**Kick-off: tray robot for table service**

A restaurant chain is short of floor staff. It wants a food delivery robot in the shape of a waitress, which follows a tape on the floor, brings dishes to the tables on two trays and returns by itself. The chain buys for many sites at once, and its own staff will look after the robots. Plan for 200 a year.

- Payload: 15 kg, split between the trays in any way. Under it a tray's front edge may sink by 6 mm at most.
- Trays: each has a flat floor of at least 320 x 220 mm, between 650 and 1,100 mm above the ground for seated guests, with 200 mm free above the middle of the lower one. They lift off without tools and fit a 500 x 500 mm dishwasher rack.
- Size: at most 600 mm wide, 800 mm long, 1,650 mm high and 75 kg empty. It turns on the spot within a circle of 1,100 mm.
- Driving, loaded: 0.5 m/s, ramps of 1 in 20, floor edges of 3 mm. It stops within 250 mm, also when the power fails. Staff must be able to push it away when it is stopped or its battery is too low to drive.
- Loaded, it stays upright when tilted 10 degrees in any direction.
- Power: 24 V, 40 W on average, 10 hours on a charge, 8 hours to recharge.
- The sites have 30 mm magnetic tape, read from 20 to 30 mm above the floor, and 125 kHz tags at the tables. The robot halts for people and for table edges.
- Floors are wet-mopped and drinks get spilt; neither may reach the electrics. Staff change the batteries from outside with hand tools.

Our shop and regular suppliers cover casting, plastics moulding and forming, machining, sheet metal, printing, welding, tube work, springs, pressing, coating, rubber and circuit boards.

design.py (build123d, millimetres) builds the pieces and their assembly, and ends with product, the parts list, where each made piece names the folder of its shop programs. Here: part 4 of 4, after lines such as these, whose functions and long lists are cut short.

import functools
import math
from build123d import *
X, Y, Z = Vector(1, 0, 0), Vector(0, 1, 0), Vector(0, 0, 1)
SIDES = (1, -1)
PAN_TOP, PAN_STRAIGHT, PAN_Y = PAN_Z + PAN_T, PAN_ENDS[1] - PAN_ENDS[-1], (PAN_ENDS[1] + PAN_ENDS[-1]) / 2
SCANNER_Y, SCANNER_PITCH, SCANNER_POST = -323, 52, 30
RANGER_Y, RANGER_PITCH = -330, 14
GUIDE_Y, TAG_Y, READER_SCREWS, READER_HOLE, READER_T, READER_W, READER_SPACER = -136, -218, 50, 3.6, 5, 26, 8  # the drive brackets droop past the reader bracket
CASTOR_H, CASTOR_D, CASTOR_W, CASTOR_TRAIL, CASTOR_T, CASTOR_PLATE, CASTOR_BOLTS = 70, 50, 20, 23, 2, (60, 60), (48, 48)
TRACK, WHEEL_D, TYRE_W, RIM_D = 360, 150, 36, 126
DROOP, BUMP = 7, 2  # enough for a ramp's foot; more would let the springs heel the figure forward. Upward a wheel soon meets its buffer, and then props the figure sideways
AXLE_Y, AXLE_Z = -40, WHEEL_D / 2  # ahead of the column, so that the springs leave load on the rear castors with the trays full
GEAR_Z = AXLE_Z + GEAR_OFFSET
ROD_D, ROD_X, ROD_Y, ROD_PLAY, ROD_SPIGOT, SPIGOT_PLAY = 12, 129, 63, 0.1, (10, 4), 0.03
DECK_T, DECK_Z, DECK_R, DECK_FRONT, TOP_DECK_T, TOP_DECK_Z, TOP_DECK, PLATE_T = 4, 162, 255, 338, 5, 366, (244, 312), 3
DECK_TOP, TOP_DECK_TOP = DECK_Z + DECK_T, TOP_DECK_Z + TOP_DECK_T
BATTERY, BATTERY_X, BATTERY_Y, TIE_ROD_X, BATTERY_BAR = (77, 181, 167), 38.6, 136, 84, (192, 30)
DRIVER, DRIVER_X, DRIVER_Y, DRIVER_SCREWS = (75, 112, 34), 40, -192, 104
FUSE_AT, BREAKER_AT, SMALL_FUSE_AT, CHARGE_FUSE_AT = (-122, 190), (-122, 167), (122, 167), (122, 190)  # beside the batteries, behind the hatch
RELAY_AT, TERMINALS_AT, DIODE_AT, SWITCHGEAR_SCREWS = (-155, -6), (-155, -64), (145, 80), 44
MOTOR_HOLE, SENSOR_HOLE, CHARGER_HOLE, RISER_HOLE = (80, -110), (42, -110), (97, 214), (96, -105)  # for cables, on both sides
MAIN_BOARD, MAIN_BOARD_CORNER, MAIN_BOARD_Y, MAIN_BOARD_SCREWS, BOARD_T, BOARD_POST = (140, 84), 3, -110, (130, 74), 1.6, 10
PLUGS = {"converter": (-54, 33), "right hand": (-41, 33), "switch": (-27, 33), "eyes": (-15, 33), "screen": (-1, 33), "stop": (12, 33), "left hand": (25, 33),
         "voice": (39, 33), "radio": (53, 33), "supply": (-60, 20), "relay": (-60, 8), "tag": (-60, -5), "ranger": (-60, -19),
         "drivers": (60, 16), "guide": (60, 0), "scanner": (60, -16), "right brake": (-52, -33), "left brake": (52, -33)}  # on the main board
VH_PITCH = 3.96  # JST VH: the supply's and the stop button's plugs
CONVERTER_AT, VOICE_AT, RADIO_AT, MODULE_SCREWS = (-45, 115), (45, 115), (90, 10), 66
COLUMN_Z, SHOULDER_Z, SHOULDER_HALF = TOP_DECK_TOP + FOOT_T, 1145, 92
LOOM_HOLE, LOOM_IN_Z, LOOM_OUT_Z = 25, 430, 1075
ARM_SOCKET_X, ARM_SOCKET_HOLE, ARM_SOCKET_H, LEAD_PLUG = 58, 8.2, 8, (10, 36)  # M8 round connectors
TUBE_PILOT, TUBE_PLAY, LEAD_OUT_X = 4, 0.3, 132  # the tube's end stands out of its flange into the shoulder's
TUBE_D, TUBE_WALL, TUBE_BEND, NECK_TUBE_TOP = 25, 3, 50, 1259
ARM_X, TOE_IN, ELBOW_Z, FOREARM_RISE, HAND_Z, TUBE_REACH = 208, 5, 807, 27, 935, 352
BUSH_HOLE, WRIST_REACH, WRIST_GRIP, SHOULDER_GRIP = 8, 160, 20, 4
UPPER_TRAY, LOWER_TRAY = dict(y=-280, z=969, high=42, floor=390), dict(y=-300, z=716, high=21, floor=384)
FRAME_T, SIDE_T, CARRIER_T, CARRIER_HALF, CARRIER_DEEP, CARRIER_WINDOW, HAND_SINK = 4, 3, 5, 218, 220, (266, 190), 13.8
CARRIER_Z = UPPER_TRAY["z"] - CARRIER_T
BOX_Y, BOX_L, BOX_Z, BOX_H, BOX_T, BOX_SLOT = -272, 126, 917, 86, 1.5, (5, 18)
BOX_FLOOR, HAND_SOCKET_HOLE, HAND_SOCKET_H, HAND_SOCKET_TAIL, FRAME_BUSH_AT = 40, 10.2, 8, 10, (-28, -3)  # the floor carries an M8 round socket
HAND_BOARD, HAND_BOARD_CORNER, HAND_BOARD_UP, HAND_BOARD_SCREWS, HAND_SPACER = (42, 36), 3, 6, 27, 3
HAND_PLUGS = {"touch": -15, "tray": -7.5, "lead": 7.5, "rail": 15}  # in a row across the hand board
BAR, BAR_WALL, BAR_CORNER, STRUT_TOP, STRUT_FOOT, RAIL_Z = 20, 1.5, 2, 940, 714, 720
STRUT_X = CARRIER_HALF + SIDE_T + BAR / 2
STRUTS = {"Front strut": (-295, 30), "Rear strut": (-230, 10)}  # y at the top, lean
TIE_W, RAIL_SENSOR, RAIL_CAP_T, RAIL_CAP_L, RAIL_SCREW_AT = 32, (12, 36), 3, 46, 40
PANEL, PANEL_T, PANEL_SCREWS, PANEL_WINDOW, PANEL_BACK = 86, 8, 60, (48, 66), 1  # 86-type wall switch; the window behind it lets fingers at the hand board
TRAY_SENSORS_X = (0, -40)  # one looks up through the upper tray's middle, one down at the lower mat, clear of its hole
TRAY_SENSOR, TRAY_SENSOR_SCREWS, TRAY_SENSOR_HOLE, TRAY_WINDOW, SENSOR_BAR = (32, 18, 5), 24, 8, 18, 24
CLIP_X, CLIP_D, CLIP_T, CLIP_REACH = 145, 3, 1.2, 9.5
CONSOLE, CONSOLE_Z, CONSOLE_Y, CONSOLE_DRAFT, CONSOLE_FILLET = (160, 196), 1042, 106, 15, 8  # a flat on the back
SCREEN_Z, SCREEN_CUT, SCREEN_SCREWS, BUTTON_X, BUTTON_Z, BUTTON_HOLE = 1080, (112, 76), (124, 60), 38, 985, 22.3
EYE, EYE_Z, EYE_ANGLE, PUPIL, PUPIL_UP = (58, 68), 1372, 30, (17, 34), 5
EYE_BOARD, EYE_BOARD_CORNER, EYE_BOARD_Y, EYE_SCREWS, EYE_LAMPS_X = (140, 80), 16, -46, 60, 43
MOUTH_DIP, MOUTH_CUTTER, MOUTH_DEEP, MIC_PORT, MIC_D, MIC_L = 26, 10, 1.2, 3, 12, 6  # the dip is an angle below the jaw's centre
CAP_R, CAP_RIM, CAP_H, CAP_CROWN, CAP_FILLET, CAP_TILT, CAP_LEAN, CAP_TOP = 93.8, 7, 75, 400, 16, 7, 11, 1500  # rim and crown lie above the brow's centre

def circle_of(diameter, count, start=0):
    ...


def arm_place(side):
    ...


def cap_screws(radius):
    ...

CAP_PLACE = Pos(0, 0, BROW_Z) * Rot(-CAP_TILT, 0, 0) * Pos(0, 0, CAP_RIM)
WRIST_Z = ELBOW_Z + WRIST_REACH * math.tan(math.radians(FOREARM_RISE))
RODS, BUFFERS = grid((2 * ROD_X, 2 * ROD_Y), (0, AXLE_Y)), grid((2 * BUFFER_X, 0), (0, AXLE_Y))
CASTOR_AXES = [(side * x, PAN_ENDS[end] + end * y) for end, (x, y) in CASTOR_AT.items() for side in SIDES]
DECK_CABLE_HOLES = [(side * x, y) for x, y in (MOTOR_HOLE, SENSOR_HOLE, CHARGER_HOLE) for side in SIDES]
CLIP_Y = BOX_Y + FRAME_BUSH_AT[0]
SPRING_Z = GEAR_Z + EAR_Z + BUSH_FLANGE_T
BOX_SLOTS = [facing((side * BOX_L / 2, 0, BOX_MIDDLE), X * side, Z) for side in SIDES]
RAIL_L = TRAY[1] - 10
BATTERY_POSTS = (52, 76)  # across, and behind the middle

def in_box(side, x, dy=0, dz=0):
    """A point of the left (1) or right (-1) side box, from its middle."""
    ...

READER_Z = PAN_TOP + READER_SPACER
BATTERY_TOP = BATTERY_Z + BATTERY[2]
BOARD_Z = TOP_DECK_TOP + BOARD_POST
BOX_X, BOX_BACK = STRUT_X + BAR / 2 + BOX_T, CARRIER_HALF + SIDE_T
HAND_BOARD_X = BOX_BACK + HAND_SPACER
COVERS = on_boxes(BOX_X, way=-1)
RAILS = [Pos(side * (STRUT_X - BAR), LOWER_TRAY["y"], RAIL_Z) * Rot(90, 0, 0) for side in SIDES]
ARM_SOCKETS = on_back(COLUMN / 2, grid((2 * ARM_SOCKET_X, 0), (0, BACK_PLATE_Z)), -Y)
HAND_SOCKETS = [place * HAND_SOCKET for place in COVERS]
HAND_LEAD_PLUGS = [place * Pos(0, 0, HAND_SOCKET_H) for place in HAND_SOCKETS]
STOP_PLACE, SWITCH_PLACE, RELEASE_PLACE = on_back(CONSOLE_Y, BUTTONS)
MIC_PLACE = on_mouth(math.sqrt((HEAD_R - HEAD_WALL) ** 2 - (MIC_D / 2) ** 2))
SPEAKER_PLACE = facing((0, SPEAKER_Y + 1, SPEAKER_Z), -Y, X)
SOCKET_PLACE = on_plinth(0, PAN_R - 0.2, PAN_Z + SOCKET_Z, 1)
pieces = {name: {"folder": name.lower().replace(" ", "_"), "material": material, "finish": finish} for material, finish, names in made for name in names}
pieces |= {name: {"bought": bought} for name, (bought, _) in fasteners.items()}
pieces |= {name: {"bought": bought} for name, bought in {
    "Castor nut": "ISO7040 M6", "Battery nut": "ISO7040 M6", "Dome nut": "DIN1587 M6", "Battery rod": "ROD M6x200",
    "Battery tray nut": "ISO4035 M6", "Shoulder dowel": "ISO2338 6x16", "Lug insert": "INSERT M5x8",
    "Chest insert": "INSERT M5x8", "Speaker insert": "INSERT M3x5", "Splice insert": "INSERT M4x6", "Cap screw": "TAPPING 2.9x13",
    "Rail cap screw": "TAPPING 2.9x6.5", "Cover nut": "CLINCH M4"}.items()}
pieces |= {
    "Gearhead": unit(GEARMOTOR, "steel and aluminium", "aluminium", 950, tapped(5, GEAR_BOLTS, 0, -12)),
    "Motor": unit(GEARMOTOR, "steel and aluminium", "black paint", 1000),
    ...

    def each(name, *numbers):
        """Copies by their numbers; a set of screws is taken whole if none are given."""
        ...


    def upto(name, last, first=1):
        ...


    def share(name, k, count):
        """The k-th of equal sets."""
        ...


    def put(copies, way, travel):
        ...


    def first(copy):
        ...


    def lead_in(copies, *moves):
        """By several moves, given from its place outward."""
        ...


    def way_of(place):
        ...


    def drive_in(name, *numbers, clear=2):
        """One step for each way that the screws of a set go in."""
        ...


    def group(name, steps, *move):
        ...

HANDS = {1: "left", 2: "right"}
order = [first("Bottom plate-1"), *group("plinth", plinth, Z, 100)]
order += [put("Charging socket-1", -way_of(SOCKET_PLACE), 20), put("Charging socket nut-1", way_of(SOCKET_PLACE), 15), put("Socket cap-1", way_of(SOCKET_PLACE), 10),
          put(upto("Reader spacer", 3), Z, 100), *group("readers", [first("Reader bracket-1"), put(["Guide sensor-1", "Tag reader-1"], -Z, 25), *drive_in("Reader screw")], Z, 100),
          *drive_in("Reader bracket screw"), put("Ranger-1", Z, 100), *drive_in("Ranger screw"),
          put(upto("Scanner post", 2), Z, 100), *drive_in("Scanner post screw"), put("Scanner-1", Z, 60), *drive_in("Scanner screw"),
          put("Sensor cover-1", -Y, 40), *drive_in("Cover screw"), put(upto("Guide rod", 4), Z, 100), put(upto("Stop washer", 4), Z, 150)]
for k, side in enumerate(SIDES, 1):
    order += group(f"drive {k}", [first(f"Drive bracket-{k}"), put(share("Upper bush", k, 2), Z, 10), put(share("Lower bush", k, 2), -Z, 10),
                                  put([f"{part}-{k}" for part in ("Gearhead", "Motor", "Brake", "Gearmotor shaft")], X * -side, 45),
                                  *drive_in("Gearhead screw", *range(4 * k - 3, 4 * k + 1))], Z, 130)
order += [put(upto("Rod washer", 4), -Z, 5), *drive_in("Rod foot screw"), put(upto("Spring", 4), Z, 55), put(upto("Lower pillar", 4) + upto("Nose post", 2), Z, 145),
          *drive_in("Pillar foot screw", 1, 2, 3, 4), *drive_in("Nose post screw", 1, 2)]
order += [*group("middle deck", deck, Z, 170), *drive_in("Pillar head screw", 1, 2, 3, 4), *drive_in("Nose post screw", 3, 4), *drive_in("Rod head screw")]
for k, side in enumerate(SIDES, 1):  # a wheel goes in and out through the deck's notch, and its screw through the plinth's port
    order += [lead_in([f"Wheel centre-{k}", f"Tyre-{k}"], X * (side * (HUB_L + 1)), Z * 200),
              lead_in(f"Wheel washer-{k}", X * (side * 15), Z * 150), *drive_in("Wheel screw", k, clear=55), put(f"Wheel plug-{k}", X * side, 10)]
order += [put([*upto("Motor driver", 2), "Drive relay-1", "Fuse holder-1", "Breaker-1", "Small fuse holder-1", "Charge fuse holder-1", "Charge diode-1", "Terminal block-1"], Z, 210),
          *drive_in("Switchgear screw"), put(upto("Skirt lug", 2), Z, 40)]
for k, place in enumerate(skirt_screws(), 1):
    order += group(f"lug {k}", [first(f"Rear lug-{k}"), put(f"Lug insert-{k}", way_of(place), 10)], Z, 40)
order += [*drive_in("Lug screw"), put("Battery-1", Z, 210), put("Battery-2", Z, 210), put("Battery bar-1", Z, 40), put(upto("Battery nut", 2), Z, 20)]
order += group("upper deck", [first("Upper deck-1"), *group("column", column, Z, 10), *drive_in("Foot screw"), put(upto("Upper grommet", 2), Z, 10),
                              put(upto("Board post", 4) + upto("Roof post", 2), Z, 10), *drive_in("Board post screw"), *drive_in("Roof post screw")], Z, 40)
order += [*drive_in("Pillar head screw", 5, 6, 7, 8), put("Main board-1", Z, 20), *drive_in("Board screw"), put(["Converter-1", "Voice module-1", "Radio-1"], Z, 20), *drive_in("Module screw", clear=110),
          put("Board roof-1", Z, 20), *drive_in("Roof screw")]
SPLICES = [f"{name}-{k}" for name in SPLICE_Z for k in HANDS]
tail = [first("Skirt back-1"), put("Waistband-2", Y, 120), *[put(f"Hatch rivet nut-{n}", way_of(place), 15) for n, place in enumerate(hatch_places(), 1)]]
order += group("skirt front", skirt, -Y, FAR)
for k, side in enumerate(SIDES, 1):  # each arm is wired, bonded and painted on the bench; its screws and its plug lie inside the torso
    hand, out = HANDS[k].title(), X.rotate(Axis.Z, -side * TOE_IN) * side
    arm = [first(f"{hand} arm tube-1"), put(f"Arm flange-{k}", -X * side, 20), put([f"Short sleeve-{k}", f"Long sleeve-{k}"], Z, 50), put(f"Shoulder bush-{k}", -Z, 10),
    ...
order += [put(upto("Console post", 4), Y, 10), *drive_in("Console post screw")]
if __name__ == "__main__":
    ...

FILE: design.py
    order += group("chest", [first("Torso front-1"), put("Chest plate-1", -Y, 40), put(upto("Torso rib", 2) + upto("Shoulder rib", 2), Y, 10),
                             *group("chest mount", [first("Chest mount-1"), put(upto("Chest insert", 4), Y, 10)], Y, 130)], -Y, 450)
    back = [first("Torso back-1"), put("Touch screen-1", Y, 30), *drive_in("Screen screw"), put(["Stop button body-1", "Stop button head-1"], Y, 30),
            put("Stop button nut-1", -Y, 110), put("Stop button contacts-1", -Y, 110), put(["Main switch body-1", "Main switch button-1"], Y, 40), put("Main switch nut-1", -Y, 110),
            put(["Brake release body-1", "Brake release button-1"], Y, 30), put("Brake release nut-1", -Y, 110), put("Brake release contacts-1", -Y, 110)]
    # Both backs come off again by screws from outside, first the torso's, which laps over the waistband; that lays open the boards and drives.
    order += [*drive_in("Chest screw"), *group("skirt back", tail, Y, 300), *drive_in("Skirt screw"), *drive_in("Splice screw"), *group("back", back, Y, 120), *drive_in("Console screw")]
    frame = [first("Carrier-1")]
    for k, side in enumerate(SIDES, 1):
        frame += [put(f"Side plate-{k}", X * side, 10), put([f"Front strut-{k}", f"Rear strut-{k}"], X * side, 10), put(f"Rail-{k}", -X * side, 10),
                  *group(f"side cover {k}", [first(f"Side cover-{k}"), put(share("Panel nut", k, 2), -X * side, 25)], X * side, 30)]
    frame += [put(upto("Tie", 2), -Z, 10), put(upto("Rail bush", 2), -Z, 10), put(upto("Rail plug", 2), Y, 15),
              put(upto("Tray sensor", 2) + upto("Lead clip", 2), -Z, 15), *drive_in("Tray sensor screw"), *drive_in("Clip screw")]
    # The tray and rail sensors' leads are threaded through cap and bushes with their bare contacts, which are then clicked into their housings at the side box.
    for k, side in enumerate(SIDES, 1):  # all that lies in a side box goes in through its window, and is plugged into the hand board before the touch panel shuts it
        frame += [*group(f"rail cap {k}", [first(f"Rail cap-{k}"), put(f"Rail sensor-{k}", -Y, 40)], -Y, 55), put(f"Rail cap screw-{k}", -Z, 10),
                  lead_in(f"Frame bush-{k}", X * (side * 7), Y * 20, X * (side * 30)), lead_in(f"Hand socket-{k}", Z * 25, X * (side * 30)), put(f"Hand socket nut-{k}", -Z, 10),
                  put(share("Hand board spacer", k, 2), X * side, 30), put(f"Hand board-{k}", X * side, 30), *drive_in("Hand board screw", 2 * k - 1, 2 * k, clear=25),
                  put(f"Touch panel-{k}", X * side, 20), *[put(copy, way_of(COVERS[k - 1] * slot), 10) for copy, slot in zip(share("Slot plug", k, 2), BOX_SLOTS)]]
    frame += drive_in("Panel screw")
    order += group("tray frame", frame, [Z * 3, -Y * 300])
    order += [*drive_in("Front hand bolt"), *drive_in("Rear hand bolt"), put(upto("Dome nut", 4), -Z, 10),
              put(each("Lead plug", 3, 4), -Z, 15), lead_in("Lower tray-1", Z * 20, -Y * 300), put("Upper tray-1", Z, 50), put("Tray window-1", Z, 50), put(upto("Tray mat", 2), Z, 50)]
    visor = [first("Visor-1")]
    for k, side in enumerate(SIDES, 1):
        out = -Y.rotate(Axis.Z, side * EYE_ANGLE)
        visor += [put(f"Eye lens-{k}", out, 10), put(f"Pupil-{k}", out, 10)]
    order += [put("Face bracket-1", Z, 10), *drive_in("Face bracket screw"), put(upto("Eye post", 2), -Y, 10), *drive_in("Eye post screw"),
              put("Eye board-1", -Y, 10), *drive_in("Eye screw"),
              *group("face", [first("Head front-1"), put(upto("Head rib", 2), Y, 10), put("Microphone-1", -way_of(MIC_PLACE), 110), *group("visor", visor, -Y, 90)], -Y, 100),
              *group("nape", [first("Head back-1"), *[put(f"Cap boss-{n}", -Y, 100) for n in HANDS]], Y, 100),
              *drive_in("Neck screw"), *group("cap", [first("Cap-1"), put("Cap badge-1", -Y, 10)], way_of(CAP_PLACE), 70),
              *[put(f"Cap screw-{n}", way_of(place), 16) for n, place in enumerate(cap_screws(CAP_R), 1)],
              {"put": ["Scarf-1"], "in_place": "tied"}]
    order += [put("Hatch-1", Y, 40), *drive_in("Hatch screw")]  # batteries, fuses and breaker lie behind it

    joins = [["Plinth-1", "Bottom plate-1", "weld"]]  # MIG, stitched; the tray frame is TIG-welded
    joins += [[a, b, "weld"] for a, b in (("Column-1", "Column foot-1"), ("Shoulder bar-1", "Column-1"), ("Neck tube-1", "Shoulder bar-1"),
                                           ("Neck plate-1", "Neck tube-1"), ("Back plate-1", "Column-1"))]
    bodies, joints, stops, springs, drives = {"chassis": []}, [], [], [], []
    for k, side in enumerate(SIDES, 1):
        hand, name = HANDS[k].title(), HANDS[k]
        joins += [[f"{a}-{k}", b, "weld"] for a, b in (
            ("Shoulder flange", "Shoulder bar-1"), ("Arm flange", f"{hand} arm tube-1"), ("Short sleeve", f"{hand} arm tube-1"), ("Long sleeve", f"{hand} arm tube-1"),
            ("Side plate", "Carrier-1"), ("Front strut", f"Side plate-{k}"), ("Rear strut", f"Side plate-{k}"), ("Side cover", f"Side plate-{k}"),
            ("Rail", f"Front strut-{k}"), ("Rail", f"Rear strut-{k}"), ("Rail", "Tie-1"), ("Rail", "Tie-2"))]
        joins += [[copy, f"Drive bracket-{k}", "press"] for copy in share("Upper bush", k, 2) + share("Lower bush", k, 2)]  # r6 in H7, drawn at their nominal size
        joins += [[f"{a} rib-{k}", b, "glue"] for a, b in (
            ("Skirt", "Skirt front-1"), ("Torso", "Torso front-1"), ("Shoulder", "Torso front-1"), ("Head", "Head front-1"), ("Arm", f"{hand} arm inner-1"), ("Arm", f"{hand} arm outer-1"))]
        joins += [[f"Shoulder dowel-{k}", f"Shoulder flange-{k}", "press"], [f"Rail plug-{k}", f"Rail-{k}", "press"], [f"Rail cap-{k}", f"Rail-{k}", "glue"],
                  [f"Rail sensor-{k}", f"Rail cap-{k}", "glue"], *[[copy, f"Side cover-{k}", "snap"] for copy in share("Slot plug", k, 2)],
                  [f"Rail bush-{k}", f"Rail-{k}", "snap"], [f"Wheel plug-{k}", "Plinth-1", "snap"], [f"Skirt lug-{k}", "Skirt front-1", "glue"],
                  [f"Wrist bush-{k}", f"{hand} arm tube-1", "snap"], [f"Frame bush-{k}", f"Side plate-{k}", "snap"], [f"Shoulder bush-{k}", f"{hand} arm tube-1", "snap"],
                  [f"Loom grommet-{k}", "Column-1", "snap"], [f"Upper grommet-{k}", "Upper deck-1", "snap"], [f"Cap boss-{k}", "Head back-1", "glue"],
                  *[[copy, f"Side cover-{k}", "press"] for copy in share("Panel nut", k, 2)],
                  [f"{hand} arm outer-1", f"{hand} arm inner-1", "glue"], [f"Eye lens-{k}", "Visor-1", "glue"], [f"Pupil-{k}", f"Eye lens-{k}", "glue"]]
        for n, half in ((2 * k - 1, "outer"), (2 * k, "inner")):
            joins += [[f"Arm saddle-{n}", f"{hand} arm tube-1", "glue"], [f"Arm saddle-{n}", f"{hand} arm {half}-1", "glue"]]
        bodies[f"{name} drive"] = [f"{part}-{k}" for part in ("Drive bracket", "Gearhead", "Motor", "Brake")] + [
            copy for part, count in (("Upper bush", 2), ("Lower bush", 2), ("Gearhead screw", 4)) for copy in share(part, k, count)]
        bodies[f"{name} wheel"] = [f"{part}-{k}" for part in ("Gearmotor shaft", "Wheel centre", "Tyre", "Wheel washer", "Wheel screw")]
        joints += [{"name": f"{name} suspension", "type": "slide", "on": "chassis", "moves": f"{name} drive", "at": [side * ROD_X, AXLE_Y, AXLE_Z], "axis": [0, 0, 1], "range": [-DROOP, BUMP]},
                   {"name": f"{name} wheel", "type": "hinge", "on": f"{name} drive", "moves": f"{name} wheel", "at": [side * TRACK / 2, AXLE_Y, AXLE_Z], "axis": [1, 0, 0]}]
        stops += [{"joint": f"{name} suspension", "at": -DROOP, "between": [f"Lower bush-{2 * k}", f"Stop washer-{2 * k}"]},
                  {"joint": f"{name} suspension", "at": BUMP, "between": [f"Gearhead-{k}", f"Buffer-{k}"]}]
        springs += [{"copy": f"Spring-{n}", "from": [f"{name} drive", [*RODS[n - 1], SPRING_Z]], "to": ["chassis", [*RODS[n - 1], DECK_Z]]} for n in (2 * k - 1, 2 * k)]
        drives += [{"joint": f"{name} wheel", "by": [f"Gearhead-{k}", f"Gearmotor shaft-{k}"], "rated": 6, "peak": 8, "speed": 450, "brake": True}]
    CORNERS = [f"{end} {hand}" for end in ("front", "rear") for hand in HANDS.values()]
    for k, (corner, (x, y)) in enumerate(zip(CORNERS, CASTOR_AXES), 1):
        joins += [[f"Castor bridge-{k}", "Middle deck-1", "weld"]]
        bodies |= {f"{corner} fork": [f"Castor fork-{k}"], f"{corner} castor": [f"Castor wheel-{k}"]}
        joints += [{"name": f"{corner} swivel", "type": "hinge", "on": "chassis", "moves": f"{corner} fork", "at": [x, y, CASTOR_H], "axis": [0, 0, 1]},
                   {"name": f"{corner} castor", "type": "hinge", "on": f"{corner} fork", "moves": f"{corner} castor", "at": [x, y + CASTOR_TRAIL, CASTOR_D / 2], "axis": [1, 0, 0]}]
    for name, copy, place, travel in (("stop button", "Stop button head-1", STOP_PLACE, 5), ("main switch", "Main switch button-1", SWITCH_PLACE, 3),
                                      ("brake release", "Brake release button-1", RELEASE_PLACE, 4)):
        bodies[name] = [copy]
        joints += [{"name": name, "type": "slide", "on": "chassis", "moves": name, "at": list(place.position), "axis": [0, -1, 0], "range": [0, travel]}]
    joins += [[a, b, "glue"] for a, b in (  # methacrylate adhesive on bare faces, which fills 1 mm; the tray's window is set in silicone
        ("Tray window-1", "Upper tray-1"), *((copy, "Skirt front-1") for copy in SPLICES), ("Apron-1", "Skirt front-1"), ("Speaker mount-1", "Skirt front-1"), ("Waistband-1", "Skirt front-1"), ("Waistband-2", "Skirt back-1"),
        ("Chest plate-1", "Torso front-1"), ("Chest mount-1", "Torso front-1"), ("Visor-1", "Head front-1"), ("Microphone-1", "Head front-1"),
        ("Cap badge-1", "Cap-1"))]
    joins += [[f"Lug insert-{k}", f"Rear lug-{k}", "press"] for k in HANDS]  # all inserts are knurled and melted in
    joins += [[f"Splice insert-{n}", copy, "press"] for n, copy in enumerate(SPLICES, 1)] + [[copy, "Plinth-1", "press"] for copy in upto("Cover nut", 4)]
    joins += [[copy, "Speaker mount-1", "press"] for copy in upto("Speaker insert", 4)] + [[copy, "Chest mount-1", "press"] for copy in upto("Chest insert", 4)]
    joins += [[copy, "Skirt back-1", "crimp"] for copy in upto("Hatch rivet nut", 4)]  # drawn without the bulge that setting gives them
    joins += [[copy, "Middle deck-1", "snap"] for copy in upto("Grommet", len(DECK_CABLE_HOLES))]
    joins += [["Socket cap-1", "Charging socket-1", "press"]]
    joins += [[copy, "Bottom plate-1", "glue"] for copy in upto("Stop washer", 4)]  # contact adhesive, so that they don't ride up the rods
    joins += [[a, b, "rests"] for a, b in (("Upper tray-1", "Carrier-1"), ("Lower tray-1", "Tie-1"), ("Lower tray-1", "Tie-2"), ("Tray mat-1", "Upper tray-1"), ("Tray mat-2", "Lower tray-1"))]

    def lead(d, colour, *corners, start="chassis"):
        """A cable along straight runs, bent to more than three diameters; a fourth figure gives a corner a radius of its own."""
        points = [Vector(*tuple(corner)[:3]) for corner in corners]
        ways = [(b - a).normalized() for a, b in zip(points, points[1:])]
        through = [[start, points[0], ways[0]]]
        for corner, point, a, b in zip(corners[1:], points[1:], ways, ways[1:]):
            reach = (tuple(corner)[3] if len(tuple(corner)) > 3 else 3.3 * d) * math.tan(math.radians(a.get_angle(b) / 2))
            through += [["chassis", point - a * reach, a], ["chassis", point + b * reach, b]]
        through.append(["chassis", points[-1], ways[-1]])
        return {"d": d, "finish": f"{colour} rubber", "through": [[body, list(point), list(way)] for body, point, way in through]}

    def at(place, dx, dy, z):
        return Vector(place[0] + dx, place[1] + dy, z)

    def over(a, z, *rest):
        """Up from a to that height, across by way of the places that follow, and down to the last."""
        return [a, *(at(tuple(p), 0, 0, z) for p in (a, *rest)), rest[-1]]

    def plug(name):
        return at(PLUGS[name], 0, MAIN_BOARD_Y, BOARD_Z + BOARD_T)

    def terminal(pole, side):
        return at(TERMINALS_AT, 9 * side, 22.5 - 15 * pole, DECK_TOP + 24)

    def post(battery, pole):
        return Vector(battery * BATTERY_X - pole * BATTERY_POSTS[0] / 2, BATTERY_Y + BATTERY_POSTS[1], BATTERY_TOP)

    def driver(side, dx, dy):
        return at((side * DRIVER_X, DRIVER_Y), dx, dy, DECK_TOP + DRIVER[2] + 10)

    def down(name, side, dx, dy, z):
        """From a plug through the upper deck, down to that height."""
        return over(plug(name), BOARD_Z + 24, at((side * RISER_HOLE[0], RISER_HOLE[1]), dx, dy, z))

    def below(name, side, dy, z):
        """From a plug through both decks."""
        hole = (side * SENSOR_HOLE[0], SENSOR_HOLE[1])
        return [*down(name, side, -3 * side, -dy, 290), at(hole, 0, dy, 250), at(hole, 0, dy, z)]

    def up(start, x, y, z):
        """From a plug into the column, and up it at x, y to that height."""
        return [start, at(tuple(start), 0, 0, LOOM_IN_Z - y), (x, -42, LOOM_IN_Z - y), (x, y, LOOM_IN_Z - y), (x, y, z)]

    def voice(dx):
        return at(VOICE_AT, dx, -18, TOP_DECK_TOP + 26)

    def converter(dx):
        return at(CONVERTER_AT, dx, -18, TOP_DECK_TOP + 30)

    # Rails: the two batteries in series give 24 V, through the 20 A fuse to the 15 A breaker.
    #   24 V drive, 7.2 A running and 10 A at the gearheads' limit: from the breaker through the relay to pole 1, and on to both motor drivers;
    #     each feeds its motor and reads its Hall encoder. They ramp up at 0.4 m/s2, and down at 0.8.
    #   24 V coils, 0.5 A: the relay and both brakes hang on the stop button's two NC contacts and the brake release's one, in series, and each on a transistor of the main board.
    #     With the stop button down, the main switch off or on charge, the relay drops and the brakes close: 4 N m at each wheel.
    #     Without the tape or on a low battery the controller first ramps the drives down, and then closes the brakes.
    #   Brake release, 0.4 A: while it is held, its NC contact drops the relay, and its NO contact opens both brakes through a diode and two transistors of their own.
    #     It is fed from ahead of the main switch and needs no controller, so that the robot can be pushed when it is stopped, off, or too flat to drive.
    #   24 V standing: from the breaker through the 5 A fuse to pole 0, for the main board. Pole 2 is 0 V.
    #   Charging, 4 A: from the socket through the blocking diode, which leaves its pins dead, and the 7.5 A fuse to the breaker.
    #     Pole 3 passes on the charger's third pin, which tells the board through a divider that it is plugged in.
    #   24 V logic, 1 A: fused with the coils at 3 A on the main board and switched by the main switch; screen, guide sensor, tag reader, scanner and converter.
    #   12 V, 1 A from the converter: voice module, with loudspeaker and microphone.
    #   5 V, 0.5 A from the main board: its controller, radio, ranger and eye board, and by each hand's lead a hand board,
    #     which has a plug each for that side's touch panel, tray sensor and rail sensor, and passes on their three signals.
    #     The scanner and the ranger watch the floor ahead, the rail sensors the height of table tops; each has an input that halts the drives.
    #   The drivers, screen, guide sensor and tag reader share one RS-485 bus, which the main board biases.
    #   On the main board a lead fits only sockets of its own pin-out, so that relay and brakes can't be plugged in past the stop button.
    # The batteries', drivers' supply, charger's and buttons' wires are drawn singly; every other lead is one sheath round its cores
    STANDING, DRIVE, GROUND, SENSE = range(4)
    relay, fuse, breaker, small_fuse, charge_fuse, diode = (lambda dx, dy, place=place, high=high: at(place, dx, dy, DECK_TOP + high) for place, high in (
        (RELAY_AT, 40), (FUSE_AT, 28), (BREAKER_AT, 34), (SMALL_FUSE_AT, 28), (CHARGE_FUSE_AT, 28), (DIODE_AT, 24)))

    def rear_hole(side, dx, dy, z):
        return at((side * CHARGER_HOLE[0], CHARGER_HOLE[1]), dx, dy, z)

    def contact(button_x, block, end, out=0, back=0):
        """At the upper (1) or lower (-1) terminal of a button's contact block, or so far out from it and toward the column."""
        return Vector(button_x + 5 * block, CONSOLE_Y - 39 - back, BUTTON_Z + end * (14 + out))

    def to_hand_board(side, name):
        """Down onto one of its plugs."""
        return [in_box(side, HAND_BOARD_X + BOARD_T + high, HAND_PLUGS[name], HAND_BOARD_UP) for high in (11, 0)]

    def from_socket(pin):
        return [(SOCKET_PLACE * Pos(*circle_of(7.6, 3)[pin], -z)).position for z in (12, 32)]

    cables = [
        lead(3.6, "black", *over(post(1, 1), BATTERY_TOP + 13, post(-1, -1))),
        lead(4, "red", *over(post(-1, 1), BATTERY_TOP + 15, fuse(9, 0))),
        lead(4, "black", *over(post(1, -1), BATTERY_TOP + 15, (post(1, -1).X, 0))[:-1], terminal(GROUND, 1) + Z * 90, terminal(GROUND, 1)),
        lead(4, "red", *over(fuse(-9, 0), DECK_TOP + 50, breaker(10, 0))),
        lead(4, "red", *over(breaker(-10, -2), DECK_TOP + 62, relay(7, 7))),
        lead(4, "red", *over(relay(7, -7), DECK_TOP + 56, terminal(DRIVE, 1))),
        lead(4, "red", *over(breaker(-10, 2), DECK_TOP + 62, (-128, 210), rear_hole(-1, 0, -3, 140)), *over(rear_hole(1, 0, -3, 140), DECK_TOP + 56, small_fuse(-9, -2))),
        lead(3, "red", *over(small_fuse(9, 0), DECK_TOP + 66, (small_fuse(9, 0).X, 10), terminal(STANDING, -1))),
        lead(2.4, "red", *from_socket(0), *over(rear_hole(1, 0, 3, 100), DECK_TOP + 46, (160, 185), diode(10, 0))),
        lead(2.4, "red", *over(diode(-10, 0), DECK_TOP + 54, (145, 167), charge_fuse(9, 0))),
        lead(2.4, "red", *over(charge_fuse(-9, 0), DECK_TOP + 40, small_fuse(-9, 2)))]
    for pole, colour, dx, high in ((DRIVE, "red", -25, 74), (GROUND, "black", -15, 68)):
        cables += [lead(4, colour, *over(terminal(pole, -1), DECK_TOP + high, (dx - 115, DRIVER_Y - 28), driver(-1, dx, -34))),
                   lead(4, colour, *over(driver(-1, dx, -38), DECK_TOP + high + 12, driver(1, dx, -36)))]
    for pin, pole, colour, dx in ((1, GROUND, "black", -2), (2, SENSE, "yellow", 2)):
        cables += [lead(2.4, colour, *from_socket(pin), *over(rear_hole(-1, dx, 3, 100), DECK_TOP + 104 + 3 * pin, (-170, 130), terminal(pole, -1) - X * 3))]
    for k, (pole, colour) in enumerate(((STANDING, "red"), (GROUND, "black"), (SENSE, "yellow"))):
        cables += [lead(2, colour, *over(plug("supply") + Y * (VH_PITCH * (k - 1)), BOARD_Z + 24, at((-RISER_HOLE[0], RISER_HOLE[1]), 2.2 * k - 3.5, 5, 250 + 3 * k)),
                        terminal(pole, 1) + Vector(3, 0, 60), terminal(pole, 1) + X * 3)]
    cables += [
        lead(4, "grey", *down("relay", -1, -4, 0, 290), relay(-7, 0) + Z * 80, relay(-7, 0)),
        lead(1.5, "yellow", contact(0, 1, -1), contact(0, 1, -1, 18), contact(0, -1, -1, 18), contact(0, -1, -1)),
        lead(2, "yellow", contact(0, 1, 1), contact(0, 1, 1, 18), contact(BUTTON_X, -1, 1, 18), contact(BUTTON_X, -1, 1)),
        lead(2, "yellow", *up(plug("stop") - X * (VH_PITCH / 2), 6, 4.3, LOOM_OUT_Z + 1.2), (6, 44, LOOM_OUT_Z + 1.2), contact(0, -1, 1, 36), contact(0, -1, 1)),
        lead(2, "yellow", *up(plug("stop") + X * (VH_PITCH / 2), 6, 6.7, LOOM_OUT_Z - 1.2), (6, 48, LOOM_OUT_Z - 1.2), contact(BUTTON_X, -1, 1, 20, 19),
             contact(BUTTON_X, -1, -1, 16, 19), contact(BUTTON_X, -1, -1, 16), contact(BUTTON_X, -1, -1)),
        lead(2, "red", (-BUTTON_X, CONSOLE_Y - 37, BUTTON_Z), (-BUTTON_X, CONSOLE_Y - 48, BUTTON_Z), (-BUTTON_X, CONSOLE_Y - 48, BUTTON_Z - 40), contact(BUTTON_X, 1, -1, 26), contact(BUTTON_X, 1, -1)),
        lead(2, "blue", *up(plug("switch") + X * 2.5, 7, 0, LOOM_OUT_Z - 4), (7, 34, LOOM_OUT_Z - 4), contact(BUTTON_X, 1, 1, 36), contact(BUTTON_X, 1, 1)),
        lead(4, "grey", *down("drivers", 1, 3, 0, 250), driver(1, 24, -36) + Z * 40, driver(1, 24, -36)),
        lead(4, "grey", *over(driver(1, 12, -36), DECK_TOP + 59, (10, DRIVER_Y - 60), driver(-1, 18, -36))),
        lead(4, "grey", *below("guide", 1, 3, READER_Z - 9), (SENSOR_HOLE[0], GUIDE_Y + 12, READER_Z - 9)),
        lead(4, "grey", *below("scanner", 1, -3, 110), (10, GUIDE_Y - 37, PAN_TOP + SCANNER_POST + 8), (10, SCANNER_Y + 23, PAN_TOP + SCANNER_POST + 8)),
        lead(4, "grey", *below("tag", -1, 3, 62), *[(-SENSOR_HOLE[0], TAG_Y + 35, z) for z in (62, READER_Z - 9)], (-13, TAG_Y + 35, READER_Z - 9)),
        lead(4, "grey", *below("ranger", -1, -3, 110), (-8, GUIDE_Y - 37, 62), (-8, RANGER_Y + 50, 62), (-8, RANGER_Y + 6.5, PAN_TOP + 10)),
        lead(4, "black", *over(plug("converter"), BOARD_Z + 40, converter(-13))),
        lead(4, "black", *over(converter(13), BOARD_Z + 36, voice(-20))),
        lead(4, "grey", *over(plug("voice"), BOARD_Z + 36, voice(-7))),
        lead(4, "grey", *over(plug("radio"), BOARD_Z + 28, at(RADIO_AT, 0, -18, TOP_DECK_TOP + 24))),
        lead(4, "black", *over(voice(19), 480, (0, SPEAKER_PLACE.position.Y + 21))[:-1], (SPEAKER_PLACE * Pos(0, -33, -21)).position),
        lead(4, "black", *over(voice(6), LOOM_IN_Z + 5.5, (45, -55), (4.5, -55), (4.5, -5.5))[:-1], (4.5, -5.5, 1285), (34, -22, 1310), (26, -52, 1314),
             *[(MIC_PLACE * Pos(0, 0, -MIC_L - back)).position for back in (20, 0)]),
        lead(4, "grey", *up(plug("screen"), 0, 6, LOOM_OUT_Z + 3), (0, CONSOLE_Y - 24, LOOM_OUT_Z + 3)),
        lead(4, "grey", *up(plug("eyes"), -4.5, -5.5, EYE_Z), (-EYE_LAMPS_X, -15, EYE_Z), (-EYE_LAMPS_X, EYE_BOARD_Y, EYE_Z)),
    ]

    for k, side in enumerate(SIDES, 1):
        hole = (side * MOTOR_HOLE[0], MOTOR_HOLE[1])
        coil, socket, rail = (side * (SENSOR_HOLE[0] + 5), SENSOR_HOLE[1]), ARM_SOCKETS[k - 1].position, RAILS[k - 1].position
        hand_plug, tail = (HAND_LEAD_PLUGS[k - 1] * Pos(0, 0, LEAD_PLUG[1])).position, (HAND_SOCKETS[k - 1] * Pos(0, 0, -HAND_SOCKET_TAIL)).position
        under, eye = CARRIER_Z - CLIP_T - CLIP_D / 2, TRAY_SENSORS_X[k - 1] + side * TRAY_SENSOR[0] / 2
        strut_y, lean = STRUTS["Rear strut"]
        in_strut = [(side * STRUT_X, strut_y + (high - STRUT_TOP) * math.tan(math.radians(lean)), high) for high in (RAIL_Z - BAR, STRUT_TOP + 10)]
        wrist, out = ((arm_place(side) * Pos(x, -WRIST_REACH, WRIST_Z)).position for x in (side * -3, side * 42.5))
        tab, y, high = -BUTTON_X - 5.5 * (k - 1), 5.5 + 1.2 * side, LOOM_OUT_Z - 1.2 * side
        cables += [
            lead(2, "red", *up(plug("switch") - X * (2.5 * (k - 1)), -6, y, high), (-6, 45, high), (tab, 45, BUTTON_Z), (tab, CONSOLE_Y - 37, BUTTON_Z)),  # one of the main switch's two
            lead(6, "black", (hole[0], AXLE_Y - 11, GEAR_Z + 42), at(hole, 0, 0, GEAR_Z + 42), *over(at(hole, 0, 0, 0), DECK_TOP + 68, driver(side, 0, 36))[1:], start=f"{HANDS[k]} drive"),
            lead(3, "blue", (coil[0], AXLE_Y - 8, GEAR_Z + 32), at(coil, 0, 0, GEAR_Z + 32), at(coil, 0, 0, 244), *down(f"{HANDS[k]} brake", side, 2 * side, -4.8, 284)[::-1], start=f"{HANDS[k]} drive"),
            lead(4, "black", *up(plug(f"{HANDS[k]} hand"), 2.5 * side, 0, LOOM_OUT_Z - 4), (2.5 * side, 40, LOOM_OUT_Z - 4),
                 *[socket + Vector(side * dx, 26, dz) for dx, dz in ((28, 55), (28, 0), (0, 0))], socket + Y * 9),
            lead(4, "black", socket - Y * (ARM_SOCKET_H + LEAD_PLUG[1]), socket - Y * 70, (side * LEAD_OUT_X, 0, LOOM_OUT_Z), (side * LEAD_OUT_X, 0, SHOULDER_Z + 2),
                 *[(side * ARM_X, 0, high, TUBE_BEND) for high in (SHOULDER_Z, ELBOW_Z)], wrist, out,  # drawn through the arm before its plugs go on
                 (side * (STRUT_X - 16), BOX_Y + 57, WRIST_Z - 8), hand_plug + Vector(-20 * side, 12, -22), hand_plug - Z * 22, hand_plug),
            lead(2.5, "black", tail, tail + Z * 10, to_hand_board(side, "lead")[0] - Z * 14, *to_hand_board(side, "lead")),
            lead(2, "grey", *[in_box(side, BOX_X - PANEL_BACK - deep, HAND_PLUGS["touch"], 26) for deep in (0, 9)], *to_hand_board(side, "touch")),
            lead(CLIP_D, "black", (eye, UPPER_TRAY["y"], under), (side * (CLIP_X - 35), UPPER_TRAY["y"], under), (side * (CLIP_X - 15), CLIP_Y, under), (side * (CLIP_X + 15), CLIP_Y, under),
                 *[in_box(side, x, *FRAME_BUSH_AT) for x in (CARRIER_HALF - 10, HAND_BOARD_X + BOARD_T + 11)], *to_hand_board(side, "tray")),
            lead(2.5, "black", rail - Y * (RAIL_L / 2 + RAIL_CAP_T - RAIL_SENSOR[1]), rail, rail - Z * BAR, *in_strut, to_hand_board(side, "rail")[0] + Y * 16, *to_hand_board(side, "rail"))]

    product = {
        "name": "Two-tray waitress robot",
        "yearly": 200,
        "pieces": pieces,
        "bodies": bodies,
        "joins": joins,
        "joints": joints,
        "stops": stops,
        "springs": springs,
        "drives": drives,
        "rolls": {"along": [0, -1, 0], "wheels": [["left wheel", "Tyre-1"], ["right wheel", "Tyre-2"], *([f"{corner} castor", f"Castor wheel-{k}"] for k, corner in enumerate(CORNERS, 1))]},
        "tools": [{"on": "Upper tray-1", "at": [0, UPPER_TRAY["y"], UPPER_TRAY["z"]], "payload_kg": 15}],
        "carries": [{"on": ["Upper tray-1", "Lower tray-1"], "newtons": 150}],
        "cables": cables,
        "order": order,
        "show": [{"move": {"main switch": 3}, "seconds": 0.3}, {"light": True, "seconds": 0.4}, {"move": {"roll": 900}, "seconds": 2.5},
                 {"move": {"roll": 900}, "seconds": 0.8},
                 {"move": {"roll": 1600}, "seconds": 2.5}],
        "spec": {"size": [None, None, CAP_TOP], "grams": 60000, "volts": 24, "watts": 40, "run_hours": 10},
    }
